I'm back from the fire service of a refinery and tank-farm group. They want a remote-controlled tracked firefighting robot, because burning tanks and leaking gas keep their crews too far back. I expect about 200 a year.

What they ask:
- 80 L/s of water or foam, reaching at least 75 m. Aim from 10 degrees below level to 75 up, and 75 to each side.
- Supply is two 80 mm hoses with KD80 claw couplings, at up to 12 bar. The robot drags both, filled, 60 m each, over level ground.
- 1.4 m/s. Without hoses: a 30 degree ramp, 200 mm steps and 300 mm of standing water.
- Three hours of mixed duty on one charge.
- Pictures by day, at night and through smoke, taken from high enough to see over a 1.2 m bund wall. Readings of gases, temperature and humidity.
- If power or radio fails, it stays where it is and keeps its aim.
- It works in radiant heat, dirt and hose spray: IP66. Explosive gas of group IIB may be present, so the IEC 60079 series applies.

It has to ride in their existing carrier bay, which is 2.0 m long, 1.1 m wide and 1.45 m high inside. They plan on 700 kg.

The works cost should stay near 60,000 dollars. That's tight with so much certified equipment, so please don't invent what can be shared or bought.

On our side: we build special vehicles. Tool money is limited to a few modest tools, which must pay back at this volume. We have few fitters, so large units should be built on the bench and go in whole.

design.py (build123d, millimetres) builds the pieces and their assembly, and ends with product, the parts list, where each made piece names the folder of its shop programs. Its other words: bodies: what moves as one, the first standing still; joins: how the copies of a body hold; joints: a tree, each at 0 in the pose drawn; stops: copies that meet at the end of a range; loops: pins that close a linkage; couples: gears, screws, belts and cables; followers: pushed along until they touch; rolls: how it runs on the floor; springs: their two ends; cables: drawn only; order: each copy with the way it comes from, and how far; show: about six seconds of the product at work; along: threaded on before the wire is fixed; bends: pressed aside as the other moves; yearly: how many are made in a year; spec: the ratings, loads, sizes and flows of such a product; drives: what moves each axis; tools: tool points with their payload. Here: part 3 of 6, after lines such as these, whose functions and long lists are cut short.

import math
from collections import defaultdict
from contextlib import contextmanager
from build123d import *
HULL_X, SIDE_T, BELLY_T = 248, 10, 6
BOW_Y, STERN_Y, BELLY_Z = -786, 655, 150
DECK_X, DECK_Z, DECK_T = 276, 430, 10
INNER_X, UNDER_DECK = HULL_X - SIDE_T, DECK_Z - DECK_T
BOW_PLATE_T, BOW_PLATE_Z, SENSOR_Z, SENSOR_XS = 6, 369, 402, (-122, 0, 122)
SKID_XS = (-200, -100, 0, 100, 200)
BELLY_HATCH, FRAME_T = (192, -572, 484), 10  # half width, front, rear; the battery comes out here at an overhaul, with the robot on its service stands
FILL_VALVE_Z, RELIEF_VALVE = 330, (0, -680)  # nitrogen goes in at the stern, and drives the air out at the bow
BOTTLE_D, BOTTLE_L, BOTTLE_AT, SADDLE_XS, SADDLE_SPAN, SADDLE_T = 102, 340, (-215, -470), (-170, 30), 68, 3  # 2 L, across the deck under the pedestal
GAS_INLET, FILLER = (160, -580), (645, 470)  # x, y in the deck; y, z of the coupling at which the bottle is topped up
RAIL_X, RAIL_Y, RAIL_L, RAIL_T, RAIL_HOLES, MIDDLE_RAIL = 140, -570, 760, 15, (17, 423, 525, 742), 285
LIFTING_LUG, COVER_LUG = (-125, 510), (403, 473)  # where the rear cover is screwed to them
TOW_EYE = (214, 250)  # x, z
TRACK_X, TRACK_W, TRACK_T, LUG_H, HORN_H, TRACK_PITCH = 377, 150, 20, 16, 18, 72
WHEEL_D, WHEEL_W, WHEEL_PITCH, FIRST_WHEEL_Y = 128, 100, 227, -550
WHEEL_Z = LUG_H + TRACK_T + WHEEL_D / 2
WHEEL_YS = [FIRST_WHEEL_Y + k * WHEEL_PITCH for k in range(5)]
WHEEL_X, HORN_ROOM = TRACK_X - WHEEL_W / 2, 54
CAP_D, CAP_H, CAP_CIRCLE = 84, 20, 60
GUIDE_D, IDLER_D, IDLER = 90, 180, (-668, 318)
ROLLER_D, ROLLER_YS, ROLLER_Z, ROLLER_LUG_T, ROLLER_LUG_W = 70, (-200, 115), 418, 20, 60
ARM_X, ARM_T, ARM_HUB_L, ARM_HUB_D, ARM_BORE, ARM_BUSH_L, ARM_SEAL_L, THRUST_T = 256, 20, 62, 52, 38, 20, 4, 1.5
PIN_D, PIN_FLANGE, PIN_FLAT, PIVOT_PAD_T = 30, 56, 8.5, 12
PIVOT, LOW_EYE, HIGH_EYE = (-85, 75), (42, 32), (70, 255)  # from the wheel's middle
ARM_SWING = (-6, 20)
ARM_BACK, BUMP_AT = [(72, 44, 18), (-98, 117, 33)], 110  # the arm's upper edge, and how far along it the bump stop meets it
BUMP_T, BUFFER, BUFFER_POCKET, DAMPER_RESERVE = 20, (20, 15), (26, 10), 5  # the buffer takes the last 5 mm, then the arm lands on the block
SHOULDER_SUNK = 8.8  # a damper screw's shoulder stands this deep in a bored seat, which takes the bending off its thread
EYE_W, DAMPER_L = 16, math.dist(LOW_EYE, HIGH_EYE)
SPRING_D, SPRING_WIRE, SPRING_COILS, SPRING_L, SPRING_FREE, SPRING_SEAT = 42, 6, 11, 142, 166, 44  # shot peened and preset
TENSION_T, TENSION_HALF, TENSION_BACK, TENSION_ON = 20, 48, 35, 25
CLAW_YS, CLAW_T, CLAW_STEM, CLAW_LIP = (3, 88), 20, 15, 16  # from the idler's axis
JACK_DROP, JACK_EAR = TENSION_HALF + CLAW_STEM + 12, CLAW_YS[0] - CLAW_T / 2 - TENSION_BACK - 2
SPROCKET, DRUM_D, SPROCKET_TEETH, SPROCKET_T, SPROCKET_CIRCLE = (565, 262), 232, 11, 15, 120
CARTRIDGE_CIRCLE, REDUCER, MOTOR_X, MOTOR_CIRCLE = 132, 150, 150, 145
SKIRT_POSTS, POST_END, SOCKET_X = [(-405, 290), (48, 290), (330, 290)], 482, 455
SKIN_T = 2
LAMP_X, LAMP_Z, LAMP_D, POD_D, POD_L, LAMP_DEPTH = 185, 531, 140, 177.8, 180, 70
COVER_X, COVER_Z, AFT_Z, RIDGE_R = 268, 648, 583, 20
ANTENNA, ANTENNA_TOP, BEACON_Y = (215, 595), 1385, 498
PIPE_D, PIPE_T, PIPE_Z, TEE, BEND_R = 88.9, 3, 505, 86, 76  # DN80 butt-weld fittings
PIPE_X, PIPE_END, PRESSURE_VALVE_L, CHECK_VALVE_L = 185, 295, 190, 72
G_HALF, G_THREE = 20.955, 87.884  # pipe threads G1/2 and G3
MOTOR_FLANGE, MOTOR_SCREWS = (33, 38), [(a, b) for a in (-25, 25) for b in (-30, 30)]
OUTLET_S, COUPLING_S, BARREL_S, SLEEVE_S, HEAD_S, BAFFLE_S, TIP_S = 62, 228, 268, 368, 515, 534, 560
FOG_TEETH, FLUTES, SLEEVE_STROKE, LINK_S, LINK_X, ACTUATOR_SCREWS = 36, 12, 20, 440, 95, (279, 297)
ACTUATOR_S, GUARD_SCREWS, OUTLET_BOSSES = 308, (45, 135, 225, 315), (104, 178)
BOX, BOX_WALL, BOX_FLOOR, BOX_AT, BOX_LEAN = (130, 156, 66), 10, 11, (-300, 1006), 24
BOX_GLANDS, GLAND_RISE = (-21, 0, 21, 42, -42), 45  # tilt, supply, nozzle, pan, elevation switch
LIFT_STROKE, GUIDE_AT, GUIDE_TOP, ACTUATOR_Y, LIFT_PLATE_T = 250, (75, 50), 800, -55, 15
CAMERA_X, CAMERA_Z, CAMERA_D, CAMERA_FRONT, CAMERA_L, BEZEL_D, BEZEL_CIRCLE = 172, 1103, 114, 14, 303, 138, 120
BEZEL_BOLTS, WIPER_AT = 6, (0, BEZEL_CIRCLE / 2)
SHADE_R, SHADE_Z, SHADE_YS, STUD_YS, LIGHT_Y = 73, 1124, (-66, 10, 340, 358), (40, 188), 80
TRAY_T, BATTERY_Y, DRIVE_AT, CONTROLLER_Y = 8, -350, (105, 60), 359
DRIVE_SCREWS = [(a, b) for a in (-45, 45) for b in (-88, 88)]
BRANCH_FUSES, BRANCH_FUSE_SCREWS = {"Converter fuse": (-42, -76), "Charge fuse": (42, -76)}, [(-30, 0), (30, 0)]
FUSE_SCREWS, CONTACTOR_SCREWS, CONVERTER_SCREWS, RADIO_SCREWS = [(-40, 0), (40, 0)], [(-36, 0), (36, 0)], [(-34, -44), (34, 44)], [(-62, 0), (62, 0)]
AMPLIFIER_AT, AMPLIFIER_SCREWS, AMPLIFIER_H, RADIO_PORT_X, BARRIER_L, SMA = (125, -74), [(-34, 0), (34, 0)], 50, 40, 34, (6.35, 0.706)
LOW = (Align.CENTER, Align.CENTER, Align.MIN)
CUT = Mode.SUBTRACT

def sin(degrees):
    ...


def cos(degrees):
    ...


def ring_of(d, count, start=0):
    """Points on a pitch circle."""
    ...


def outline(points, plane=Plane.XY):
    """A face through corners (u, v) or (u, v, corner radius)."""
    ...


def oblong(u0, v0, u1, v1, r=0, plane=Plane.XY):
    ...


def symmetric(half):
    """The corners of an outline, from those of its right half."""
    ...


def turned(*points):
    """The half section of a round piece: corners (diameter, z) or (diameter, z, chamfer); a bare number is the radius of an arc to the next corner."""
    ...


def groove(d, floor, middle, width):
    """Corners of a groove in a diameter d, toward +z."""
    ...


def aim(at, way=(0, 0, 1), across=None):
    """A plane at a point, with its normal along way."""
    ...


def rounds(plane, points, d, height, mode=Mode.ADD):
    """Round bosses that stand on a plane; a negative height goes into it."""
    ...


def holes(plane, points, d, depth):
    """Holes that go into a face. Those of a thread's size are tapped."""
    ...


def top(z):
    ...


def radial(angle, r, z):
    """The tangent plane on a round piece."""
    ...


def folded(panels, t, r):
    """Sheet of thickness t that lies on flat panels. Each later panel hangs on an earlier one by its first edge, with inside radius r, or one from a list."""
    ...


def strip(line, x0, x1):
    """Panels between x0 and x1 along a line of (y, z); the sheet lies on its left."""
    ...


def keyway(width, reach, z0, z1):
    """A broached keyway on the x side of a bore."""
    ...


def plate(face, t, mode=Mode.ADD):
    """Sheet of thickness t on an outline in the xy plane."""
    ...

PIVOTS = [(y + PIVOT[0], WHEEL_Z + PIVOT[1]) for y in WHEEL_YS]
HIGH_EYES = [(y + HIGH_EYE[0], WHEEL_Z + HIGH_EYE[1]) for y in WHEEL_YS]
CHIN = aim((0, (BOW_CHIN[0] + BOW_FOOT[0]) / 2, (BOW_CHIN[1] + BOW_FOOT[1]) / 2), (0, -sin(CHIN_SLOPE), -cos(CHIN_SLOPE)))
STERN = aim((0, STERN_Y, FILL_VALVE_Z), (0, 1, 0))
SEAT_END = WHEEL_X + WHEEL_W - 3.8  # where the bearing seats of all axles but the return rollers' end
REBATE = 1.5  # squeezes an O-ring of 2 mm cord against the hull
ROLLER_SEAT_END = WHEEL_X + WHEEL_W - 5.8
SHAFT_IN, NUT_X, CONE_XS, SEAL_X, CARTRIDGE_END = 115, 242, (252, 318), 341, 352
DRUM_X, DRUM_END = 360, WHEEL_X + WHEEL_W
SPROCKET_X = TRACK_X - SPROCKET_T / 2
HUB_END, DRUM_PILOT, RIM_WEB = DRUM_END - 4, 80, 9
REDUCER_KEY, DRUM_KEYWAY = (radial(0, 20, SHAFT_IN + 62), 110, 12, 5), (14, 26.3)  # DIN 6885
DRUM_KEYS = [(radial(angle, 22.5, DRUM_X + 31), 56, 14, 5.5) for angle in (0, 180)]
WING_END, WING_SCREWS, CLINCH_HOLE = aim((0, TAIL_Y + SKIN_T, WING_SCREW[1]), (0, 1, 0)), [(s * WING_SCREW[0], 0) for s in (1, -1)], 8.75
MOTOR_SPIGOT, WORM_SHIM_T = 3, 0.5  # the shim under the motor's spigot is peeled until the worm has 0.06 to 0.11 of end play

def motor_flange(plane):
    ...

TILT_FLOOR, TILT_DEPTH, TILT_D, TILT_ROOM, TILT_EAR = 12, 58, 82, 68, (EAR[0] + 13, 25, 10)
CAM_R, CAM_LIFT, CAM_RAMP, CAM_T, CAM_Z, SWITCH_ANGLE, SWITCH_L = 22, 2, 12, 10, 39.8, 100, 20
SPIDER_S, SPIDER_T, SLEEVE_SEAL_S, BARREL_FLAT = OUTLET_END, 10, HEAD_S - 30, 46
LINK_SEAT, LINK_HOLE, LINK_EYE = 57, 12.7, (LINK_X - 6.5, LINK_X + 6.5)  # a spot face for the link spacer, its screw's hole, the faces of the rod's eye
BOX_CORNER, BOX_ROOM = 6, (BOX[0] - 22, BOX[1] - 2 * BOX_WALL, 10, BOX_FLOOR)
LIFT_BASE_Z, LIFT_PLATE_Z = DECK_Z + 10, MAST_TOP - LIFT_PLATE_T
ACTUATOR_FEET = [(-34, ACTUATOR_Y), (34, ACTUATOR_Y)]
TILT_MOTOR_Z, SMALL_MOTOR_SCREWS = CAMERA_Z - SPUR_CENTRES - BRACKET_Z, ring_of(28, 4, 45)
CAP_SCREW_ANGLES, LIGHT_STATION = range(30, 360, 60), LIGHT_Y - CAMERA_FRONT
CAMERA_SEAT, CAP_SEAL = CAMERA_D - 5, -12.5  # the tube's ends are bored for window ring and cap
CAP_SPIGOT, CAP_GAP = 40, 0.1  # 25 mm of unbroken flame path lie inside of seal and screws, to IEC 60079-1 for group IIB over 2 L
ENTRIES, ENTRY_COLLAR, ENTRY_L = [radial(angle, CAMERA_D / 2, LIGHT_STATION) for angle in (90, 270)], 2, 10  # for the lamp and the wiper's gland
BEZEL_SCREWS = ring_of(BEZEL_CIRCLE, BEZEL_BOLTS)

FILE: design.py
def make_bezel():
    with BuildPart() as p:
        revolve(turned((84, 0), (BEZEL_D, 0), (BEZEL_D, 10, 2), (96, 10), (84, 4)))
        holes(top(10), BEZEL_SCREWS, 5.5, 10)
    return p.part


def make_flush_bezel():
    """Its screws are sunk and its window stands flush, so that the wiper runs over both."""
    with BuildPart() as p:
        revolve(turned((80, 0, 0.5), (BEZEL_D, 0), (BEZEL_D, 10, 2), (80, 10, 0.3)))
        holes(top(10), [*BEZEL_SCREWS, WIPER_AT], 5.5, 10)
        holes(top(10), BEZEL_SCREWS, 9.5, 5.5)
    return p.part


def make_window_guard():
    with BuildPart() as p:
        with BuildSketch():
            with GridLocations(16, 16, 1, 3):
                Rectangle(100, 2)
            with GridLocations(16, 16, 3, 1):
                Rectangle(2, 100)
            Circle(42, mode=Mode.INTERSECT)
            add(Face(Wire.make_circle(45.8), [Wire.make_circle(41)]))
        extrude(amount=1.5)
    return p.part


SLED_SCREWS, MODULE_SCREWS, ENCODER_SCREWS, SLED_DROP = [(-16, -8), (16, -8)], (170, 240), (45, 85), 30


def make_housing_cap():
    d = CAMERA_SEAT - CAP_GAP
    with BuildPart() as p:
        revolve(turned((0, -16), (101, -16), (101, -CAP_SPIGOT, 0.5), (d, -CAP_SPIGOT, 1), *groove(d, CAMERA_SEAT - 2.4, CAP_SEAL, 2), (d, 0), (CAMERA_D, 0), (CAMERA_D, 8, 3), (0, 8)))
        for angle in CAP_SCREW_ANGLES:
            holes(radial(angle, CAMERA_SEAT / 2, -8), [(0, 0)], 4, 12)
        rounds(top(-16), [(a, -b) for a, b in SLED_SCREWS], 4, 13, CUT)
    return p.part


def make_camera_sled():
    with BuildPart() as p:
        add(folded(strip([(-262, -SLED_DROP - 2), (0, -SLED_DROP - 2), (0, 6)], -28, 28), 2, 2))
        holes(aim((0, 0, 0), (0, 1, 0), (-1, 0, 0)), SLED_SCREWS, 4.5, 2)
        holes(top(-SLED_DROP), [(0, -y) for y in MODULE_SCREWS + ENCODER_SCREWS], 4.5, 2)
    return p.part


SHADE_T, STUD_L = 1, SHADE_Z + SHADE_R - CAMERA_Z - CAMERA_D / 2 - 0.1


def shade_edge(angle):
    """Front and rear of the sunshade, at an angle from its top."""
    front_top, front_side, rear_top, rear_side = SHADE_YS
    return front_side + (front_top - front_side) * cos(angle), rear_side + (rear_top - rear_side) * cos(angle)


def make_sunshade():
    front_top, front_side, rear_top, rear_side = SHADE_YS
    with BuildPart() as half:
        with BuildSketch(Plane.XZ.offset(-rear_side)):
            Circle(SHADE_R)
        extrude(amount=rear_side - front_top)
        extrude(outline([(front_side, 0), (rear_side, 0), (rear_top, SHADE_R + 0.01), (front_top, SHADE_R + 0.01)], Plane.YZ), 100, both=True, mode=Mode.INTERSECT)
    with BuildPart() as p:
        thicken(half.faces().filter_by(GeomType.CYLINDER), SHADE_T)
        holes(top(SHADE_R + 2), [(0, y) for y in STUD_YS], 4.5, 4)
    return p.part


def make_shade_stud():
    with BuildPart() as p:
        revolve(turned((0, 0), (8, 0, 0.3), (8, STUD_L, 0.3), (0, STUD_L)))
        holes(top(STUD_L), [(0, 0)], 4, 13)
    return p.part


# ======================================================================= bought parts
COARSE = {3: 0.5, 4: 0.7, 5: 0.8, 6: 1, 8: 1.25, 10: 1.5, 12: 1.75, 16: 2}
CAP_HEADS, BUTTON_HEADS = {3: 5.5, 4: 7, 5: 8.5, 6: 10, 8: 13, 10: 16, 12: 18}, {4: 7.6, 6: 10.5, 8: 14}
FLATS, KEYS = {6: 10, 8: 13, 10: 16, 12: 18, 16: 24}, {3: 2.5, 4: 3, 5: 4, 6: 5, 8: 6, 10: 8, 12: 10}


def hexagon(flats, z0, z1, mode=Mode.ADD):
    extrude(outline(ring_of(flats / cos(30), 6), top(z0)), z1 - z0, dir=(0, 0, 1), mode=mode)


def make_cap_screw(d, length):
    with BuildPart() as p:
        revolve(turned((0, -length), (d, -length, 0.4), (d, 0), (CAP_HEADS[d], 0), (CAP_HEADS[d], d, d / 10), (0, d)))
        hexagon(KEYS[d], 0.45 * d, d, CUT)
    return p.part


def make_button_screw(d, length):
    with BuildPart() as p:
        revolve(turned((0, -length), (d, -length, 0.4), (d, 0), (BUTTON_HEADS[d], 0), (BUTTON_HEADS[d], 0.08 * d), d, (0.8 * d, 0.55 * d), (0, 0.55 * d)))
        hexagon(0.625 * d, 0.2 * d, d, CUT)
    return p.part


def make_weep_screw():
    with BuildPart() as p:
        add(make_button_screw(6, 20))
        holes(top(4), [(0, 0)], 2, 24)
    return p.part


def make_hex_bolt(d, length):
    with BuildPart() as p:
        revolve(turned((0, -length), (d, -length, 0.6), (d, 0), (0, 0)))
        hexagon(FLATS[d], 0, 0.625 * d)
    return p.part


def make_set_screw(d, length):
    with BuildPart() as p:
        revolve(turned((0, -length), (d, -length, 0.5), (d, 0), (0, 0)))
        hexagon(d / 2, -0.39 * length, 0, CUT)
    return p.part


def make_shoulder_screw():
    with BuildPart() as p:
        revolve(turned((0, -SHOULDER_SUNK - 16), (10, -SHOULDER_SUNK - 16, 0.6), (10, -SHOULDER_SUNK), (11.97, -SHOULDER_SUNK), (11.97, EYE_W + 0.2), (18, EYE_W + 0.2), (18, EYE_W + 8.2, 0.8), (0, EYE_W + 8.2)))  # ISO 7379
        hexagon(6, EYE_W + 3, EYE_W + 9, CUT)
    return p.part


def make_bump_buffer():
    d, height = BUFFER
    with BuildPart() as p:
        revolve(turned((0, -10), (6, -10, 0.5), (6, 0), (d, 0), (d, height, 1), (0, height)))
    return p.part


def make_nut(d, height, collar=0):
    with BuildPart() as p:
        hexagon(FLATS[d], 0, height)
        if collar:
            revolve(turned((0, height), (0.94 * FLATS[d], height), (0.8 * FLATS[d], height + collar), (0, height + collar)))
        rounds(Plane.XY, [(0, 0)], d, height + collar, CUT)
    return p.part


def make_ring(bore, outside, height):
    # Washers and bushes; also lip seals, as the room they take when fitted
    with BuildPart() as p:
        revolve(turned((bore, 0), (outside, 0), (outside, height), (bore, height)))
    return p.part


def make_lock_nut(d, outside, height):
    with BuildPart() as p:
        revolve(turned((d, 0), (outside - 12, 0), (outside, 3), (outside, height), (d, height)))
        with PolarLocations(outside / 2, 4):
            Box(6, 7, height, align=LOW, mode=CUT)
    return p.part


def make_inner_ring(d, outside, width):
    return make_ring(d, d + 0.318 * (outside - d), width)


def make_outer_ring(d, outside, width):
    return make_ring(d + 0.318 * (outside - d) + 0.5, outside, width)


def make_cone():
    with BuildPart() as p:
        revolve(turned((45, 0), (58, 0), (68, 20), (45, 20)))
    return p.part


def make_cup():
    with BuildPart() as p:
        revolve(turned((58.2, 0), (75, 0), (75, 15.5), (66, 15.5)))
    return p.part

def make_o_ring(bore, cord):
    with BuildPart() as p:
        Torus((bore + cord) / 2, cord / 2)
    return p.part


def make_pin(d, length):
    with BuildPart() as p:
        revolve(turned((0, 0), (d, 0, d / 10), (d, length, d / 10), (0, length)))
    return p.part


def make_dowel():
    with BuildPart() as p:
        add(make_pin(8.015, 50))
        holes(top(50), [(0, 0)], 4.2, 12)  # for the puller
    return p.part


def make_key(width, height, length):
    with BuildPart() as p:
        with BuildSketch():
            SlotOverall(length, width)
        extrude(amount=height)
    return p.part


def make_pillar(d, flats, length):
    with BuildPart() as p:
        hexagon(flats, 0, length)
        rounds(Plane.XY, [(0, 0)], d, -5 if d == 3 else -8)
        holes(top(length), [(0, 0)], d, 7 if d == 3 else 10)
    return p.part


def make_grommet(hole, sheet):
    with BuildPart() as p:
        revolve(turned((6.5, -2), (hole + 3, -2, 1), (hole + 3, 0), (hole, 0), (hole, sheet), (hole + 3, sheet), (hole + 3, sheet + 2, 1), (6.5, sheet + 2)))
    return p.part


def make_grease_nipple():
    with BuildPart() as p:
        revolve(turned((0, -5), (6, -5, 0.5), (6, 3), (4.5, 6), (6.5, 8), (4, 10.5), (0, 10.5)))  # DIN 71412
        hexagon(7, 0, 3)
    return p.part


def make_clinch_nut():
    with BuildPart() as p:
        revolve(turned((6, -0.9), (CLINCH_HOLE, -0.9), (CLINCH_HOLE, 0), (11.1, 0), (11.1, 4.1), (6, 4.1)))
    return p.part


def make_circlip():
    with BuildPart() as p:
        add(make_ring(47, 57, 2))
        plate(oblong(20, -2, 30, 2), 2, CUT)
    return p.part


PLUG_TOP, SOCKET_TAIL = 56, 18


def make_bulkhead_socket():
    with BuildPart() as p:
        revolve(turned((0, -SOCKET_TAIL), (17, -SOCKET_TAIL), (17, -10), (20, -10), (20, 5), (22, 5), (22, 18, 0.5), (0, 18)))
        hexagon(27, 0, 5)
    return p.part


def make_cable_plug():
    with BuildPart() as p:
        revolve(turned((22, 8), (28, 8, 1), (28, 26, 1), (22, 26), (22, 46), (14, PLUG_TOP), (0, PLUG_TOP), (0, 18), (22, 18)))
    return p.part


def make_pressure_switch():
    with BuildPart() as p:
        revolve(turned((0, -45), (17, -45, 1), (17, -10), (20, -10), (20, 12, 1), (0, 12)))
        hexagon(27, 0, 8)
    return p.part


def make_gas_valve():
    with BuildPart() as p:
        revolve(turned((0, -10), (16, -10, 1), (16, 12), (18, 12), (18, 26, 1.5), (0, 26)))
        hexagon(22, 0, 7)
    return p.part


def make_nitrogen_bottle():
    neck = BOTTLE_L - 20
    with BuildPart() as p:
        revolve(turned((0, 0), (BOTTLE_D - 24, 0), 12, (BOTTLE_D, 12), (BOTTLE_D, neck - 48), BOTTLE_D / 2, (32, neck), (32, BOTTLE_L, 1), (0, BOTTLE_L)))
        holes(top(BOTTLE_L), [(0, 0)], 18, 22)
    return p.part


REGULATOR_FILL, REGULATOR_OUT, REGULATOR_LEAD = radial(0, 34, 15), radial(180, 34, GAS_INLET[0] - BOTTLE_AT[0] - BOTTLE_L), radial(90, 64, 45)


def make_regulator():
    with BuildPart() as p:
        revolve(turned((0, -20), (18, -20, 1), (18, 0), (44, 0, 2), (44, 62), (70, 62, 2), (70, 80, 4), (0, 80)))
        for port, d, line in ((REGULATOR_FILL, 12, 3), (REGULATOR_OUT, 14, 6), (REGULATOR_LEAD, 22, 4)):
            rounds(port, [(0, 0)], d, 15 - math.hypot(port.origin.X, port.origin.Y))
            holes(port, [(0, 0)], line, 6)
    return p.part


def make_bottle_saddle():
    r, t, toe = BOTTLE_D / 2, SADDLE_T, SADDLE_SPAN + 12
    with BuildPart() as p:
        extrude(outline(symmetric([(toe, 0), (toe, t), (r + t, t, 3), (r + t, BOTTLE_D + t, r + t - 0.1)]), Plane.YZ), 15, both=True)
        extrude(outline(symmetric([(r, 0), (r, BOTTLE_D, r - 0.1)]), Plane.YZ), 15, both=True, mode=CUT)
        holes(top(t), [(0, SADDLE_SPAN), (0, -SADDLE_SPAN)], 9, t)
    return p.part


TRANSMITTER_H = 44


def make_pressure_transmitter():
    with BuildPart() as p:
        revolve(turned((0, -14), (G_HALF, -14, 1), (G_HALF, 0), (22, 0), (22, 36, 1), (12, 36), (10, TRANSMITTER_H), (0, TRANSMITTER_H)))
        hexagon(27, 0, 9)
    return p.part


def make_gland(d, length, flats, dome, height, bore):
    with BuildPart() as p:
        revolve(turned((0, -length), (d, -length), (d, 5.5), (dome, 5.5), (dome, height - 5), (0.72 * dome, height), (0, height)))
        hexagon(flats, 0, 3.5)
        holes(top(height), [(0, 0)], bore, height + length)
    return p.part


def belt_path():
    """The track's inner face as arcs and straights: (wheel centre, radius, start angle, sweep, straight that follows), from the sprocket on."""
    wheels = [(SPROCKET, DRUM_D / 2), *[((y, ROLLER_Z), ROLLER_D / 2) for y in ROLLER_YS[::-1]], (IDLER, IDLER_D / 2), (PIVOTS[0], GUIDE_D / 2), *[((y, WHEEL_Z), WHEEL_D / 2) for y in WHEEL_YS[::4]]]
    leave, runs = [], []
    for (a, ra), (b, rb) in zip(wheels, wheels[1:] + wheels[:1]):
        span = math.dist(a, b)
        leave.append(math.degrees(math.atan2(b[1] - a[1], b[0] - a[0]) - math.acos((ra - rb) / span)))
        runs.append(math.sqrt(span**2 - (ra - rb) ** 2))
    return [(Vector(*c), r, leave[k - 1], (leave[k] - leave[k - 1]) % 360, runs[k]) for k, (c, r) in enumerate(wheels)]


def belt_edges(u0, u1, v):
    """Edges that lie v outside the track's inner face, from u0 to u1 along its pitch line; u = 0 is behind the sprocket."""
    path, edges = belt_path(), []
    u = -math.radians(-path[0][2] % 360) * (path[0][1] + TRACK_T / 2)
    for centre, r, start, sweep, run in path * 2:
        arc = math.radians(sweep) * (r + TRACK_T / 2)
        spot = lambda s: centre + Vector(r + v, 0).rotate(Axis.Z, start + sweep * min(s / arc, 1)) + Vector(0, max(s - arc, 0)).rotate(Axis.Z, start + sweep)
        for lo, hi in ((0, arc), (arc, arc + run)):
            a, b = max(u0 - u, lo), min(u1 - u, hi)
            if b - a > 1e-6:
                edges.append(Edge.make_line(spot(a), spot(b)) if lo or b - a < 0.5 else Edge.make_three_point_arc(spot(a), spot((a + b) / 2), spot(b)))
        u += arc + run
    return edges


TRACK_L = sum(math.radians(sweep) * (r + TRACK_T / 2) + run for _, r, _, sweep, run in belt_path())
TRACK_LINKS = 2 * round(TRACK_L / TRACK_PITCH / 2)


def belt_block(middle, lengths, levels, x0, x1):
    """A lug, horn or pocket: its length at each of two levels, and its place across the track."""
    a, b = (belt_edges(middle - length / 2, middle + length / 2, v) for length, v in zip(lengths, levels))
    face = Face(Wire(a + b + [Edge.make_line(a[0] @ 0, b[0] @ 0), Edge.make_line(a[-1] @ 1, b[-1] @ 1)]))
    return Solid.extrude(face.moved(Pos(0, 0, x0)), (0, 0, x1 - x0))


def make_track():
    pitch, half, tread = TRACK_L / TRACK_LINKS, TRACK_W / 2, (TRACK_T - 2, TRACK_T + LUG_H)
    lugs, horns, pockets = [], [], []
    for k in range(TRACK_LINKS):
        side = 1 if k % 2 else -1
        lugs.append(belt_block((k + 0.5) * pitch, (124, 114), tread, *sorted((side * 24, side * half))))
        lugs.append(belt_block((k + 0.5) * pitch + 28, (56, 46), tread, *sorted((side * 2, side * 26))))
        horns += [belt_block((k + 0.5) * pitch, (68, 52), (2, -HORN_H), x, x + 11) for x in (-22, 11)]
        pockets.append(belt_block(k * pitch, (38, 22), (-1, 14), -10, 10))  # between the steel cores
    with BuildPart() as p:
        extrude(Face(Wire(belt_edges(0, TRACK_L, TRACK_T)), [Wire(belt_edges(0, TRACK_L, 0))]), half, both=True)
        add(lugs + horns)
        add(pockets, mode=CUT)
    return p.part


def damper_length(angle):
    arm = Vector(LOW_EYE[0] - PIVOT[0], LOW_EYE[1] - PIVOT[1]).rotate(Axis.Z, angle)
    return math.dist((PIVOT[0] + arm.X, PIVOT[1] + arm.Y), HIGH_EYE)


DAMPER_TRAVEL = [DAMPER_L - damper_length(angle) for angle in ARM_SWING]


def damper_eye(z, d):
    rounds(aim((-EYE_W / 2, 0, z), (1, 0, 0)), [(0, 0)], d, EYE_W)
    rounds(aim((-EYE_W / 2, 0, z), (1, 0, 0)), [(0, 0)], 12.03, EYE_W, CUT)


def make_damper_body():
    low, high, end = 122 + DAMPER_TRAVEL[0], 132 + DAMPER_TRAVEL[1] + DAMPER_RESERVE, DAMPER_L - 8
    with BuildPart() as p:
        revolve(turned((10.1, 102), (26, 102, 1), (26, 170), (28, 170), (28, 204, 1), (14, 204), (14, end), (0, end), (0, high), (20.1, high), (20.1, low), (10.1, low)))
        damper_eye(DAMPER_L, 20)  # 25.6 across its corners, so that the collar's thread passes
    return p.part


def make_damper_rod():
    with BuildPart() as p:
        revolve(turned((0, 8), (14, 8), (14, SPRING_SEAT - 8), (SPRING_D, SPRING_SEAT - 4), (SPRING_D, SPRING_SEAT), (29, SPRING_SEAT), (29, SPRING_SEAT + 5, 1), (10, SPRING_SEAT + 5), (10, 122), (20, 122), (20, 132), (0, 132)))
        damper_eye(0, 24)
    return p.part


REDUCER_IN = Plane((-REDUCER / 2, 0, MOTOR_X - INNER_X), x_dir=(0, 1, 0), z_dir=(1, 0, 0))  # the motor's face


def make_reducer_case():
    with BuildPart() as p:
        extrude(oblong(-REDUCER / 2, -REDUCER / 2, REDUCER / 2, REDUCER / 2, 10), 156, dir=(0, 0, -1))
        holes(Plane.XY, [(0, 0)], 60.2, 130)
        holes(top(-12), [(0, 0)], 110, 46)
        rounds(REDUCER_IN, [(0, 0)], 110.05, 6, CUT)
        rounds(REDUCER_IN, [(0, 0)], 40.2, 44.2, CUT)
        rounds(REDUCER_IN.offset(11.8), [(0, 0)], 56, 10.4, CUT)
        rounds(REDUCER_IN, ring_of(MOTOR_CIRCLE, 4, 45), 8, 16, CUT)
        holes(Plane.XY, ring_of(CARTRIDGE_CIRCLE, 6, 30), 10, 20)
    return p.part


def make_reducer_output():
    with BuildPart() as p:
        revolve(turned((40, -1), (60, -1), (60, -12.2), (108, -12.2), (108, -57.8), (60, -57.8), (60, -129), (40, -129)))
        keyway(12, 23.3, -129, -1)
    return p.part


def make_reducer_input():
    with BuildPart() as p:
        revolve(turned((22, 7), (40, 7), (40, 12), (55, 12), (55, 22), (40, 22), (40, 44), (0, 44), (0, 41), (22, 41)))
        keyway(6, 13.6, 7, 41)
    return p.part


def make_motor_stator():
    with BuildPart() as p:
        extrude(oblong(-65, -65, 65, 65, 8), 12, dir=(0, 0, -1))
        extrude(outline([(a * cos(t) - b * sin(t), a * sin(t) + b * cos(t)) for t in (0, 90, 180, 270) for a, b in ((65, -24), (65, 24))], top(-12)), 203, dir=(0, 0, -1))
        rounds(Plane.XY, [(0, 0)], 110, 4)
        extrude(oblong(60, -30, 95, 30, 4, top(-140)), 70, dir=(0, 0, -1))  # terminal box
        holes(top(-30), [(0, 0)], 73, 160)
        holes(top(4), [(0, 0)], 25.1, 219)
        holes(Plane.XY, ring_of(MOTOR_CIRCLE, 4, 45), 9, 12)
    return p.part


def make_motor_rotor():
    with BuildPart() as p:
        revolve(turned((0, -272), (25, -272), (25, -189.8), (72, -189.8), (72, -30.2), (25, -30.2), (25, 5), (22, 5), (22, 40, 1), (0, 40)))
        extrude(oblong(8, -3, 13.5, 3, plane=top(10)), 28)
    return p.part


def make_motor_brake():
    with BuildPart() as p:
        revolve(turned((25.4, -215), (122, -215), (122, -268, 3), (25.4, -268)))
    return p.part


def make_motor_encoder():
    with BuildPart() as p:
        revolve(turned((25.4, -268), (88, -268), (84, -296, 3), (0, -296), (0, -273), (25.4, -273)))
    return p.part


BATTERY_SCREWS = [(s * RAIL_X, RAIL_Y + y - BATTERY_Y) for y in RAIL_HOLES[:2] for s in (1, -1)]


def make_battery():
    with BuildPart() as p:
        plate(oblong(-185, -215, 185, 215, 8), 5)
        plate(oblong(-185, -190, 185, 190, 8), 215)
        extrude(oblong(-187, -192, 187, 192, 10, top(200)), 18)
        rounds(aim((0, 190, 160), (0, 1, 0)), [(x, 0) for x in (-60, -20, 20, 60, 100)], 26, 20)  # minus, management, charging, plus, master switch
        holes(top(5), BATTERY_SCREWS, 9, 5)
    return p.part


def footed_box(foot, body, height, screws):
    with BuildPart() as p:
        plate(oblong(-foot[0] / 2, -foot[1] / 2, foot[0] / 2, foot[1] / 2, 4), 5)
        plate(oblong(-body[0] / 2, -body[1] / 2, body[0] / 2, body[1] / 2, 4), height)
        holes(top(5), screws, 5.5, 5)
    return p.part


def make_servo_drive():
    with BuildPart() as p:
        add(footed_box((110, 190), (110, 160), 55, DRIVE_SCREWS))
        rounds(top(55), [(x, y) for x in (-30, 0, 30) for y in (-60, 60)], 16, 10)  # supply and signals in front, phases behind
    return p.part


def make_main_fuse():
    with BuildPart() as p:
        add(footed_box((96, 30), (64, 30), 28, FUSE_SCREWS))
        rounds(top(28), [(-22, 0), (22, 0)], 14, 10)
    return p.part


def make_branch_fuse():
    with BuildPart() as p:
        add(footed_box((74, 20), (48, 20), 22, BRANCH_FUSE_SCREWS))
        rounds(top(22), [(-15, 0), (15, 0)], 10, 8)
    return p.part


def make_contactor():
    with BuildPart() as p:
        add(footed_box((88, 30), (40, 30), 10, CONTACTOR_SCREWS))
        Cylinder(29, 62, align=LOW)
        rounds(top(62), [(-14, 0), (14, 0)], 14, 12)
    return p.part


def make_converter():
    with BuildPart() as p:
        add(footed_box((84, 100), (84, 74), 45, CONVERTER_SCREWS))
        with Locations((0, 0, 35)), GridLocations(12, 1, 6, 1):
            Box(7, 74, 10, align=LOW, mode=CUT)
    return p.part


def make_radio_unit():
    with BuildPart() as p:
        add(footed_box((140, 80), (108, 80), 40, RADIO_SCREWS))
        holes(top(40), [(RADIO_PORT_X, 0), (-RADIO_PORT_X, 0)], SMA[0], 7)  # SMA sockets
    return p.part


def make_antenna_barrier():
    with BuildPart() as p:
        revolve(turned((0, -6), (SMA[0], -6), (SMA[0], 6), (16, 6, 1), (16, BARRIER_L - 6, 1), (8, BARRIER_L - 6), (8, BARRIER_L), (0, BARRIER_L)))
        hexagon(8, 0, 6)
    return p.part


def make_switch_amplifier():
    return footed_box((80, 36), (54, 36), AMPLIFIER_H, AMPLIFIER_SCREWS)


def make_obstacle_sensor():
    with BuildPart() as p:
        revolve(turned((0, -36), (10, -36), (10, -24), (12, -24), (12, 0), (16, 0), (16, 1.5, 0.5), (9, 1.5), (9, 0.5), (0, 0.5)))
    return p.part


def make_stop_button():
    with BuildPart() as p:
        revolve(turned((0, -40), (20, -40), (20, -12), (22, -12), (22, 0), (30, 0), (30, 12), (18, 12), (18, 20), (40, 20), (40, 27), 40, (10, 33), (0, 33)))
    return p.part


def make_charge_socket():
    with BuildPart() as p:
        revolve(turned((0, -24), (20, -24), (20, -12), (22, -12), (22, 0), (32, 0), (32, 5), (28, 5), (28, 12), (34, 12), (34, 28, 2), (0, 28)))
    return p.part


def make_master_switch():
    with BuildPart() as p:
        revolve(turned((0, -40), (20, -40), (20, -12), (22, -12), (22, 0), (30, 0), (30, 14, 2), (0, 14)))
        extrude(oblong(-1.5, -10, 1.5, 10, 1, top(14)), 24)  # its key
    return p.part


def make_pipe_tee():
    with BuildPart() as p:
        for d, mode in ((PIPE_D, Mode.ADD), (PIPE_D - 2 * PIPE_T, CUT)):
            Cylinder(d / 2, 2 * TEE, rotation=(0, 90, 0), mode=mode)
            Cylinder(d / 2 - 0.01, TEE, align=LOW, mode=mode)
    return p.part


def make_pipe_bend(r, angle):
    with BuildPart() as p:
        with BuildSketch(Plane.YZ):
            Circle(PIPE_D / 2)
            Circle(PIPE_D / 2 - PIPE_T, mode=CUT)
        revolve(axis=Axis((0, r, 0), (0, 0, 1)), revolution_arc=angle)
    return p.part


PILOT_RISE = 76


def make_pressure_valve():
    end, bore = PRESSURE_VALVE_L, PIPE_D - 2 * PIPE_T
    with BuildPart() as p:
        revolve(turned((bore, 0), (PIPE_D, 0), (PIPE_D, 16), (120, 26), (120, end - 26), (PIPE_D, end - 16), (PIPE_D, end), (bore, end)))
        plate(oblong(50, -20, PILOT_RISE + 17, 20, 4, top(36)), 44)  # pilots
        rounds(top(36), [(PILOT_RISE, 0)], 30, -36)  # solenoid
    return p.part


def make_check_valve():
    with BuildPart() as p:
        revolve(turned((82.9, 0), (PIPE_D, 0), (PIPE_D, 8), (104, 16), (104, CHECK_VALVE_L, 2), (G_THREE, CHECK_VALVE_L), (G_THREE, 50), (76, 50), (76, 44), (82.9, 44)))
        extrude(oblong(-43, -2, 43, 2, plane=top(10)), 36)  # the two flaps, as they stand when water flows
    return p.part


def make_hose_coupling():
    with BuildPart() as p:
        revolve(turned((74, -20), (G_THREE, -20, 1), (G_THREE, 0), (104, 0), (104, 18), (112, 18), (112, 34), (122, 34), (122, 50, 2), (74, 50)))
        with Locations((0, 0, 48)), PolarLocations(53, 2):
            Box(12, 34, 18, align=LOW)  # KD80 claws
    return p.part


def make_spray_valve():
    with BuildPart() as p:
        hexagon(32, 0, 46)
        rounds(Plane.XY, [(0, 0)], G_HALF, -14)
        rounds(aim((0, 14, 23), (0, 1, 0)), [(0, 0)], 34, 48)
        holes(top(46), [(0, 0)], G_HALF, 15)
        holes(top(46), [(0, 0)], 12, 60)
    return p.part


LED_SPOTS = ring_of(66, 4, 75)


def make_headlight():
    back = -LAMP_DEPTH - SKIN_T
    with BuildPart() as p:
        revolve(turned((0, back - 20), (10, back - 20), (10, back), (60, back), (LAMP_D - 4, back + 30), (LAMP_D - 4, -6), (LAMP_D, -6), (LAMP_D, 4, 1), (LAMP_D - 10, 4), (LAMP_D - 10, 0), (0, 0)))
        with Locations(*[(x, y, -10) for x, y in LED_SPOTS]):
            Cone(12, 21, 10, align=LOW, mode=CUT)
    return p.part


def make_headlight_led():
    with BuildPart() as p:
        revolve(turned((0, 0), (23, 0), (23, 2), 13, (2, 9), (0, 9)))
    return p.part


def make_headlight_glass():
    with BuildPart() as p:
        revolve(turned((0, 0), (LAMP_D - 10, 0), (LAMP_D - 10, 4), 240, (4, 13), (0, 13)))
    return p.part


def make_antenna():
    end, coils = ANTENNA_TOP - AFT_Z - SKIN_T, [q for z in (192, 473) for q in ((4, z), (10, z), (10, z + 52), (4, z + 52))]
    with BuildPart() as p:
        revolve(turned((0, -14), (12, -14), (12, 0), (24, 0), (24, 14), (9, 40), (4, 40), *coils, (3, end - 14), (6, end - 14), (6, end, 1), (0, end)))
    return p.part


BUSHING_H = 6


def make_antenna_bushing():
    with BuildPart() as p:
        revolve(turned((0, -BOX_WALL), (16, -BOX_WALL, 0.5), (16, 0), (24, 0), (24, BUSHING_H, 2), (0, BUSHING_H)))
        holes(top(BUSHING_H), [(0, 0)], SMA[0], 7)
    return p.part


def make_stub_antenna():
    with BuildPart() as p:
        revolve(turned((0, -6), (SMA[0], -6), (SMA[0], 0), (12, 0), (6, 78, 1), (0, 78)))
    return p.part


def make_beacon_base():
    horn = aim((0, 0, 48), (-1, 0, 0))
    with BuildPart() as p:
        revolve(turned((0, 0), (150, 0), (150, 10, 2), (126, 10), (126, 84), (142, 84), (142, 100, 2), (0, 100)))
        rounds(horn, [(0, 0)], 68, 104)
        holes(horn.offset(104), [(0, 0)], 56, 22)
        rounds(horn.offset(82), [(0, 0)], 24, 18)
        with BuildSketch(horn.offset(82)) as grille:
            with PolarLocations(20, 6):
                Rectangle(20, 2)
        extrude(grille.sketch, 14)
        rounds(Plane.XY, [(40, 0), (-40, 0)], 6, 12, CUT)
    return p.part


def make_beacon_lens():
    with BuildPart() as p:
        revolve(turned((0, 100), (104, 100), (104, 156), 48, (8, 204), (0, 204)))
    return p.part


def make_beacon_guard():
    with BuildPart() as p:
        for d, z in ((132, 100), (132, 126), (132, 154), (119, 184)):
            revolve(turned((d - 4, z), (d + 4, z), (d + 4, z + 3), (d - 4, z + 3)))
        for angle in (0, 60, 120):
            hoop = Plane(Plane.XZ.origin, x_dir=(cos(angle), sin(angle), 0), z_dir=(sin(angle), -cos(angle), 0))
            extrude(outline([(67.5, 101), (67.5, 222, 66), (-67.5, 222, 66), (-67.5, 101), (-64.5, 101), (-64.5, 219, 63), (64.5, 219, 63), (64.5, 101)], hoop), 1.5, both=True)
    return p.part


MOTOR_GLAND, MOTOR_SEAMS = radial(0, 47, -26), (-116, -68, -42)  # between cap, motor, gearhead and flange


def gland_on(tip, length):
    """The gland of a bought unit, back from the plane where its lead leaves."""
    revolve(tip * turned((0, -length), (16, -length), (16, 0, 3), (0, 0)), Axis(tip.origin, tip.z_dir))
    extrude(outline(ring_of(19 / cos(30), 6), tip.offset(-7)), -5)


def make_gearmotor():
    seams = [corner for z in MOTOR_SEAMS for corner in ((62, z - 1), (60.6, z), (62, z + 1))]
    with BuildPart() as p:
        extrude(motor_flange(Plane.XY), 6, dir=(0, 0, -1))
        revolve(turned((0, -150), (16, -150), 26, (62, -122), *seams, (62, -3), (41.95, -3), (41.95, MOTOR_SPIGOT), (34, MOTOR_SPIGOT), (34, 1), (14.1, 1), (14.1, -20), (44, -20), (44, -110), (0, -110)))
        holes(Plane.XY, [(0, 0)], 14.1, 22)
        holes(Plane.XY, MOTOR_SCREWS, 5.5, 6)
        gland_on(MOTOR_GLAND, 19)
    return p.part


def make_gearmotor_rotor():
    with BuildPart() as p:
        revolve(turned((0, -109.8), (43, -109.8), (43, -20.2), (14, -20.2), (14, 2.5), (0, 2.5)))
        hexagon(10, 2.5, 16)
    return p.part


def make_elevation_switch():
    with BuildPart() as p:
        revolve(turned((0, -12), (8, -12, 0.5), (8, 0), (11, 0), (11, SWITCH_L, 2), (0, SWITCH_L)))
        hexagon(13, 0, 4)
        rounds(top(-12), [(0, 0)], 4.1, 12, CUT)
        rounds(top(-CAM_LIFT - 0.5), [(0, 0)], 6.1, CAM_LIFT + 4, CUT)
    return p.part


def make_switch_plunger():
    tip = CAM_R + CAM_LIFT - TILT_D / 2
    with BuildPart() as p:
        revolve(turned((0, tip), 2, (4, tip + 2), (4, 0), (6, 0), (6, 3), (0, 3)))
    return p.part


SWITCH_PLUG, SWITCH_PLUG_L = aim((BOX_GLANDS[4], -62, GLAND_RISE + 2), (0, 1, 0)), 22


def make_switch_plug():
    with BuildPart() as p:
        plate(oblong(-4, -3.5, 4, 3.5, 1), SWITCH_PLUG_L)
        extrude(oblong(-BOX_ROOM[0] / 2 - BOX_GLANDS[4], -6, -3, 6, plane=top(SWITCH_PLUG_L)), -16)  # its holder
    return p.part


def make_hand_wheel():
    with BuildPart() as p:
        revolve(turned((12, 162), (24, 162, 1), (24, 180), (60, 186), (82, 186, 3), (82, 202, 4), (56, 202), (48, 195), (0, 195), (0, 183), (12, 183)))
        holes(top(203), ring_of(98, 7), 26, 22)
        holes(radial(0, 12, 174), [(0, 0)], 4, 24)
    return p.part


ACTUATOR_GLAND, ACTUATOR_SEAM, OVERRIDE_S = aim((90, 58, ACTUATOR_S - 22), (0, 0, -1)), ACTUATOR_S + 72, ACTUATOR_S + 22
INLINE_PLUG, INLINE_PLUG_L = aim((64, 54, 190), (4, 33, 14)), 38


def make_nozzle_actuator():
    with BuildPart() as p:
        extrude(oblong(BARREL_FLAT, -14, BARREL_FLAT + 6, 14, plane=top(BARREL_S + 3)), 48)
        extrude(oblong(BARREL_FLAT + 4, -14, 62, 14, plane=top(ACTUATOR_S)), 11)
        extrude(oblong(59, -27, 130, 101, 3, top(ACTUATOR_S)), 79)
        plate(oblong(58, -28, 131, 102, plane=top(ACTUATOR_SEAM)) - oblong(60, -26, 129, 100, 2, top(ACTUATOR_SEAM)), 1, CUT)  # seam of its lid
        rounds(aim((130, 0, OVERRIDE_S), (1, 0, 0)), [(0, 0)], 9, 2)  # screw
        holes(aim((132, 0, OVERRIDE_S), (1, 0, 0)), [(0, 0)], 4, 2)
        for d, y in ((18, -27), (36, -34)):
            rounds(aim((105, y, OVERRIDE_S), (0, -1, 0)), [(0, 0)], d, 7)  # cap over the hand override
        gland_on(ACTUATOR_GLAND, 22)
        rounds(top(ACTUATOR_S + 79), [(LINK_X, 0)], 32, 30)
        for s in (79, 104):
            rounds(top(ACTUATOR_S + s), [(LINK_X, 0)], 40, 5)  # collars of the rod's guide
        extrude(outline([(14, ACTUATOR_S + 79), (50, ACTUATOR_S + 79), (18, ACTUATOR_S + 106), (14, ACTUATOR_S + 106)], Plane.YZ.offset(LINK_X)), 2.5, both=True)  # its rib
        rounds(top(ACTUATOR_S + 57), [(LINK_X, 0)], 20.2, 10 + SLEEVE_STROKE, CUT)
        rounds(top(ACTUATOR_S + 57), [(LINK_X, 0)], 14.1, 60, CUT)
        for s in ACTUATOR_SCREWS:
            holes(radial(0, BARREL_FLAT + 6, s), [(0, 0)], 5.5, 6)
    return p.part


def make_inline_plug():
    with BuildPart() as p:
        revolve(turned((0, 0), (13, 0, 2), (13, 14), (15, 14), (15, 22), (11, 22), (13, 26), (13, 32), (8, INLINE_PLUG_L), (0, INLINE_PLUG_L)))
    return p.part


def make_nozzle_actuator_rod():
    with BuildPart() as p:
        rounds(top(ACTUATOR_S + 57), [(LINK_X, 0)], 20, 10)
        rounds(top(ACTUATOR_S + 57), [(LINK_X, 0)], 14, LINK_S - ACTUATOR_S - 65)
        extrude(oblong(LINK_EYE[0], -9, LINK_EYE[1], 9, 2, top(LINK_S - 10)), 20)
        holes(radial(0, LINK_EYE[1], LINK_S), [(0, 0)], 6.6, 20)
    return p.part


def make_lift_actuator():
    with BuildPart() as p:
        plate(oblong(-44, -25, 44, 25, 6), 8)
        revolve(turned((0, 0), (44, 0), (44, 340, 2), (30.1, 340), (30.1, 72 + LIFT_STROKE), (36.2, 72 + LIFT_STROKE), (36.2, 60), (0, 60)))
        plate(oblong(-22, -64, 22, 10, 12), 45)
        rounds(top(45), [(0, -43)], 40, 95)
        holes(top(8), [(x, 0) for x, _ in ACTUATOR_FEET], 9, 8)
    return p.part


def make_lift_actuator_rod():
    end = LIFT_PLATE_Z - LIFT_BASE_Z
    with BuildPart() as p:
        revolve(turned((0, 60), (36, 60), (36, 72), (30, 72), (30, end, 1), (0, end)))
        holes(top(end), [(0, 0)], 8, 18)
    return p.part


def make_gas_detector():
    with BuildPart() as p:
        extrude(oblong(-30, -35, 30, 35, 5), 70, dir=(0, 0, -1))
        rounds(top(-70), [(a, b) for a in (-14, 14) for b in (-22, 0, 22)], 20, -18)
        holes(Plane.XY, [(-15, 0), (15, 0)], 5, 10)
    return p.part


def make_camera_motor():
    with BuildPart() as p:
        revolve(turned((0, -70), (30, -70), (30, -58), (35, -58), (35, -28), (37, -28), (37, 0), (12, 0), (12, 2), (8.1, 2), (8.1, -30), (26, -30), (26, -56), (0, -56)))
        holes(Plane.XY, SMALL_MOTOR_SCREWS, 3, 6)
    return p.part


def make_camera_motor_rotor():
    with BuildPart() as p:
        revolve(turned((0, -55.8), (25, -55.8), (25, -30.2), (8, -30.2), (8, 33, 0.5), (0, 33)))
        plate(oblong(3, -4, 4, 4, plane=top(3)), 30, CUT)  # flat for the set screw
    return p.part


def make_slip_ring():
    with BuildPart() as p:
        revolve(turned((0, -40), (22, -40), (22, 0), (56, 0), (56, 3), (12.2, 3), (12.2, -5), (16.2, -5), (16.2, -30), (0, -30)))
        holes(top(3), ring_of(37, 3, 60), 4.5, 3)
    return p.part


def make_slip_ring_rotor():
    with BuildPart() as p:
        revolve(turned((0, -29.9), (16, -29.9), (16, -5.1), (12, -5.1), (12, 15), (0, 15)))
        plate(oblong(5, -6, 6, 6, plane=top(5)), 10, CUT)  # flat by which the motor bracket turns it
    return p.part


def make_spare_gland():
    with BuildPart() as p:
        revolve(turned((0, -12), (20, -12), (20, 0), (27, 0), (27, 22), (31, 22), (31, 56, 1.5), (23, 56), (23, 40), (0, 40)))
    return p.part


def make_window(t):
    with BuildPart() as p:
        Cylinder(45.8, t, align=LOW)
    return p.part


WINDOW_STEP = 79.6


def make_stepped_window():
    with BuildPart() as p:
        add(make_window(6))
        rounds(top(6), [(0, 0)], WINDOW_STEP, 10.1)
    return p.part


def make_thermal_window():
    with BuildPart() as p:
        add(make_window(4.5))
        rounds(Plane.XY, [(0, 0)], WINDOW_STEP, -5.5)  # the step lies in the ring's bore, so that the germanium bears the flameproof room's 15 bar
    return p.part


def make_video_encoder():
    with BuildPart() as p:
        extrude(oblong(-25, -100, 25, -30, 3, top(-SLED_DROP)), 28)
        rounds(top(-SLED_DROP), [(0, -y) for y in ENCODER_SCREWS], 4, 8, CUT)
    return p.part


def camera_module(lens):
    with BuildPart() as p:
        extrude(oblong(-27, -255, 27, -150, 3, top(-SLED_DROP)), 2 * SLED_DROP)
        rounds(aim((0, -255, 0), (0, -1, 0)), [(0, 0)], lens, 22)
        rounds(top(-SLED_DROP), [(0, -y) for y in MODULE_SCREWS], 4, 8, CUT)
    return p.part


def make_zoom_camera():
    return camera_module(50)


def make_thermal_camera():
    return camera_module(42)


LAMP_STUD = ENTRY_L + 7


def make_infrared_lamp():
    with BuildPart() as p:
        rounds(aim((0, -45, -43), (0, 1, 0)), [(0, 0)], 76, 90)
        holes(aim((0, -45, -43), (0, -1, 0)), [(0, 0)], 60, 5)
        rounds(top(-ENTRY_COLLAR), [(0, 0)], 22, -6)
        rounds(top(-ENTRY_COLLAR), [(0, 0)], 12, LAMP_STUD)
    return p.part


def make_infrared_lamp_glass():
    with BuildPart() as p:
        rounds(aim((0, -43, -43), (0, 1, 0)), [(0, 0)], 60, 3)
    return p.part


WIPER_L, WIPER_BLADE, WIPER_SWING = 36, (22, 92), 90


def make_wiper_motor():
    with BuildPart() as p:
        revolve(turned((0, -18), (5, -18), (5, 0), (20, 0), (20, WIPER_L, 2), (5.1, WIPER_L), (5.1, 28), (14.2, 28), (14.2, 6), (0, 6)))
    return p.part


def make_wiper_arm():
    (near, far), hub = WIPER_BLADE, WIPER_L + 1
    middle = (near + far) / 2
    with BuildPart() as p:
        revolve(turned((0, 6.1), (14, 6.1), (14, 27.9), (5, 27.9), (5, hub), (11, hub), (11, hub + 6, 1), (0, hub + 6)))
        extrude(outline([(0, hub + 1), (16, hub + 1), (middle - 3, 9), (near, 9), (near, 6), (far, 6), (far, 9), (middle + 3, 9), (17, hub + 5), (0, hub + 5)], Plane.XZ), 2.5, both=True)
    return p.part


def make_wiper_blade():
    near, far = WIPER_BLADE
    with BuildPart() as p:
        extrude(outline(symmetric([(0.4, -0.3), (2, 4), (2, 6)]), Plane.YZ.offset(near)), far - near)  # its lip is pressed 0.3 onto the glass
    return p.part


# ======================================================================= places, in the order of assembly
places, bodies, joins, joints, order = defaultdict(list), defaultdict(list, frame=[]), [], [], []
loops, couples, followers, springs, bends, stops, drives = [], [], [], [], [], [], []
benches = [order]
UP, DOWN, FORE, AFT, LEFT = Vector(0, 0, 1), Vector(0, 0, -1), Vector(0, -1, 0), Vector(0, 1, 0), Vector(1, 0, 0)
SIDES = {1: "left", -1: "right"}


def step(copies, way, travel, **more):
    route = {"path": [list(move) for move in way]} if isinstance(way, list) else {"from": list(way), "travel": travel} if way else {}
    benches[-1].append({"put": copies, **route, **more})


def copy_of(name, place, body):
    places[name].append(place.location if isinstance(place, Plane) else place)
    bodies[body].append(copy := f"{name}-{len(places[name])}")
    return copy


def put(name, place, way=None, travel=300, body="frame", on=None, by=None, **more):
    """Puts in one copy, or several in one step; on and by name what it is joined to, and how."""
    copies = [copy_of(name, q, body) for q in (place if isinstance(place, list) else [place])]
    step(copies, way, travel, **more)
    joins.extend([copy, other, by] for copy in copies for other in ([on] if isinstance(on, str) else on or []))
    return copies if isinstance(place, list) else copies[0]


def unit(parts, way=None, travel=300):
    """Puts in the parts (name, place, body) of one bought unit."""
    copies = [copy_of(*part) for part in parts]
    step(copies, way, travel)
    return copies


@contextmanager
def group(name, way=None, travel=300, **more):
    """What is built aside on a bench, and then goes in as one."""
    benches.append([])
    yield
    steps = benches.pop()
    benches[-1].append({"group": name, "steps": steps})
    step(["@" + name], way, travel, **more)


def spots(plane, points, turn=0):
    return [plane.location * Pos(*q) * Rot(0, 0, turn) for q in points]


def screws(name, plane, points=((0, 0),), body="frame", travel=150):
    return put(name, spots(plane, points), plane.z_dir, travel, body)


def bearing(size, plane, inner, outer, way, travel=200, shaft=None, seat=None):
    """A ball bearing between two bodies; shaft and seat name what its rings are pressed on and in."""
    rings = unit([(f"Bearing {size} inner ring", plane, inner), (f"Bearing {size} outer ring", plane, outer)], way, travel)
    joins.extend([ring, other, "press"] for ring, other in zip(rings, (shaft, seat)) if other)


def joint(name, on, at, axis, span=None, kind="hinge", moves=None, **more):
    joints.append({"name": name, "type": kind, "on": on, "moves": moves or name, "at": list(at), "axis": list(axis), **({"range": list(span)} if span else {}), **more})


def side(s, x, y=0, z=0, across=(0, 1, 0)):
    """A plane that faces outward on the left (1) or the right (-1)."""
    return aim((s * x, y, z), (s, 0, 0), across)


def upright(s, x, t, y=0, z=0):
    """The place of a plate of thickness t, drawn in (y, z), whose inner face is x from the middle."""
    return side(1, x if s > 0 else -x - t, y, z)


def turned_round(plane):
    return Plane(plane.origin, x_dir=plane.x_dir, z_dir=-plane.z_dir)


def within(frame, plane):
    """A plane that is given on a piece, where that piece stands."""
    return Plane(frame.location * plane.location)


def key_place(shaft, seat):
    return within(shaft, seat[0].offset(-seat[3]))


def from_inside(s, y):
    """The way of a fastener on the hull's inner wall out through the belly."""
    return [(-s * 30, 0, 0), (-s * 100, -y / 4, 30), (0, 0, -400)]


def across(y):
    """The plane of a plate that faces forward, drawn in (x, z), with its back at y."""
    return Plane.XZ.offset(-y)


def on_edge(s, x, y, z, way=1):
    """The place of a claw or lug that stands out from the hull's side; y and z are from the idler's axis, and way -1 turns it upside down."""
    return aim((s * x, IDLER[0] + y + s * way * CLAW_T / 2, IDLER[1] + z), (0, -s * way, 0), (s, 0, 0))


def bump_face(s, k):
    """Where the back of arm k lies at the top of its swing; it faces the arm."""
    rear, front = ((Vector(*q[:2]) - Vector(*PIVOT)).rotate(Axis.Z, ARM_SWING[1]) + Vector(*PIVOTS[k]) for q in ARM_BACK)
    along = (rear - front).normalized()
    at = front + along * BUMP_AT
    return aim((s * (ARM_X + ARM_T / 2), at.X, at.Y), (0, along.Y, -along.X), (s, 0, 0))


bump_blocks = {}

def build_hull():
    """All seams are welded tight. Where a tapped hole goes through, the screw's thread lock seals it."""
    belly = put("Belly", Pos())
    put("Belly frame", top(BELLY_Z - FRAME_T), DOWN, on=belly, by="weld")
    walls = {s: put("Hull side", upright(s, INNER_X, SIDE_T), LEFT * s, on=belly, by="weld") for s in SIDES}
    for s, wall in walls.items():
        put("Pivot pad", [upright(s, INNER_X - PIVOT_PAD_T, PIVOT_PAD_T, *q) for q in PIVOTS], UP, on=[wall, belly], by="weld")
    deck = put("Deck", top(UNDER_DECK), UP, on=[belly, *walls.values()], by="weld")
    put("Bow plate", across(BOW_Y), FORE, on=[belly, deck, *walls.values()], by="weld")
    put("Tow eye", [upright(s, TOW_EYE[0], 20, STERN_Y, TOW_EYE[1]) for s in SIDES], AFT, on=belly, by="weld")
    put("Filler lug", aim((0, *FILLER), FORE), UP, on=deck, by="weld")
    for s, wall in walls.items():
        for k, y in enumerate(ROLLER_YS, 1):
            with group(f"{SIDES[s]} roller lug {k}", LEFT * s):
                lug = put("Roller lug", upright(s, HULL_X, ROLLER_LUG_T, y, ROLLER_Z), on=wall, by="weld")
                put("Roller axle", side(s, HULL_X + ROLLER_LUG_T, y, ROLLER_Z), LEFT * s, on=lug, by="weld")
        put("Skirt post", [side(s, HULL_X, *q) for q in SKIRT_POSTS], LEFT * s, on=wall, by="weld")
        put("Damper boss", [side(s, HULL_X, *q) for q in HIGH_EYES], LEFT * s, on=wall, by="weld")
        bump_blocks[s] = put("Bump block", [bump_face(s, k).offset(-BUMP_T) for k in range(len(PIVOTS))], LEFT * s, on=wall, by="weld")
        for name, y in zip(("Front claw", "Rear claw"), CLAW_YS):
            put(name, [on_edge(s, HULL_X, y, way * TENSION_HALF, way) for way in (1, -1)], LEFT * s, on=wall, by="weld")
        put("Jack lug", on_edge(s, HULL_X + TENSION_T / 2, CLAW_YS[0], -JACK_DROP), LEFT * s, on=wall, by="weld")
        for name, at in (("Lifting lug", LIFTING_LUG), ("Cover lug", COVER_LUG)):
            put(name, upright(s, COVER_X - 10, 10, *at), UP, on=deck, by="weld")
    put("Skid strip", CHIN, CHIN.z_dir)
    screws("Button screw M6x10, thread lock", CHIN.offset(4), [(x, 0) for x in SKID_XS])
    screws("Obstacle sensor", across(BOW_Y - BOW_PLATE_T), [(x, SENSOR_Z) for x in SENSOR_XS])
    screws("Fill valve", STERN)
    screws("Relief valve", top(DECK_Z), [RELIEF_VALVE])
    screws("Gas inlet", top(DECK_Z), [GAS_INLET])
    screws("Bottle filler", aim((0, *FILLER), AFT))
    for s in SIDES:
        for k, (y, z) in enumerate(PIVOTS):
            with group(f"{SIDES[s]} pivot {k + 1}", LEFT * s):
                put("Pivot pin" if k else "Guide pin", side(s, HULL_X, y, z))
                put("O-ring 50x2", side(s, HULL_X + REBATE / 2, y, z), LEFT * -s)
            put("Washer M16", side(-s, PIVOT_PAD_T - INNER_X, y, z), from_inside(s, y))
            put("Lock nut M16", side(-s, PIVOT_PAD_T + 3 - INNER_X, y, z), from_inside(s, y))


def build_track_drive(s):
    name, out = SIDES[s], LEFT * s
    shaft, rotor, at = f"{name} track", f"{name} rotor", lambda x: side(s, x, *SPROCKET)
    face = aim((s * MOTOR_X, SPROCKET[0] - REDUCER / 2, SPROCKET[1]), AFT, (0, 0, 1))
    with group(f"{name} gear motor", [(-s * 50, 0, 0), (0, -190, 0), (0, 0, -600)]):
        _, output, pinion = unit([("Reducer case", at(INNER_X), "frame"), ("Reducer output", at(INNER_X), shaft), ("Reducer input", face, rotor)])
        motor = unit([("Motor stator", face, "frame"), ("Motor rotor", face, rotor), ("Motor brake", face, "frame"), ("Motor encoder", face, "frame")], FORE)
        screws("Screw M8x25, thread lock", turned_round(face).offset(12), ring_of(MOTOR_CIRCLE, 4, 45), travel=350)
    with group(f"{name} cartridge", out, 400):
        cartridge = put("Cartridge", at(HULL_X))
        for plane in (turned_round(at(CONE_XS[0] + 20)), at(CONE_XS[1])):
            unit([("Bearing 32009 cone", plane, shaft), ("Bearing 32009 cup", plane, "frame")], plane.z_dir)
        put("Shaft seal", at(SEAL_X), out, on=cartridge, by="press")
        axle = put("Drive shaft", at(0), out, body=shaft)
        put("Lock nut KM9", turned_round(at(NUT_X + 10)), -out, body=shaft)
        put("Key 12x8x110", key_place(at(0), REDUCER_KEY), AFT, body=shaft)
        put("O-ring 150x2", at(HULL_X + REBATE / 2), -out)
    put("Bonded seal M10", spots(at(HULL_X + 14), ring_of(CARTRIDGE_CIRCLE, 6, 30)), out)
    screws("Screw M10x40, thread lock", at(HULL_X + 15.5), ring_of(CARTRIDGE_CIRCLE, 6, 30), travel=250)
    for seat, way in zip(DRUM_KEYS, (AFT, FORE)):
        put("Key 14x9x56", key_place(at(0), seat), [way * 20, out * 200], body=shaft)
    with group(f"{name} sprocket", out):
        drum = put("Drive drum", at(DRUM_X), body=shaft, on=axle, by="press")
        put("Sprocket", at(SPROCKET_X), -out, body=shaft)
        put("Inner rim", at(WHEEL_X), -out, body=shaft)
        screws("Screw M10x40, thread lock", turned_round(at(SPROCKET_X - RIM_WEB)), ring_of(SPROCKET_CIRCLE, 6), shaft)
    put("Shaft washer", at(HUB_END), out, body=shaft)
    screws("Screw M12x30, thread lock", at(HUB_END + 6), body=shaft)
    joint(shaft, "frame", at(TRACK_X).origin, LEFT)
    joint(rotor, "frame", face.origin, AFT)
    couples.append({"follows": rotor, "drive": shaft, "ratio": 25 * s, "between": [pinion, output], "unit": True})
    drives.append({"joint": shaft, "by": motor[:2], "rated": 335, "peak": 800, "speed": 720, "brake": True})
    return drum


def build_wheel(piece, name, on, s, y, z):
    """A twin wheel with its bearings, nut and cap, on an axle of the body on."""
    at, out, small = lambda x: side(s, x, y, z), LEFT * s, piece == "Return roller"
    size, width, end = (6002, 9, ROLLER_SEAT_END) if small else (6005, 12, SEAT_END)
    with group(name, out):
        wheel = put(piece, at(WHEEL_X), body=name)
        bearing(size, at(WHEEL_X), on, name, -out, seat=wheel)
        bearing(size, at(end - 0.2 - width), on, name, out, seat=wheel)
    put("Washer M10" if small else "Washer M16", at(end), out, body=on)
    put("Axle nut M10, thread lock" if small else "Axle nut M16, thread lock", at(end + (2 if small else 3)), out, body=on)
    if not small:
        put("Hub cap", at(WHEEL_X + WHEEL_W), out, body=name)
        screws("Screw M4x20, thread lock", at(WHEEL_X + WHEEL_W + CAP_H - 8), ring_of(CAP_CIRCLE, 6, 30), name)
    joint(name, on, at(TRACK_X).origin, LEFT)
    return wheel
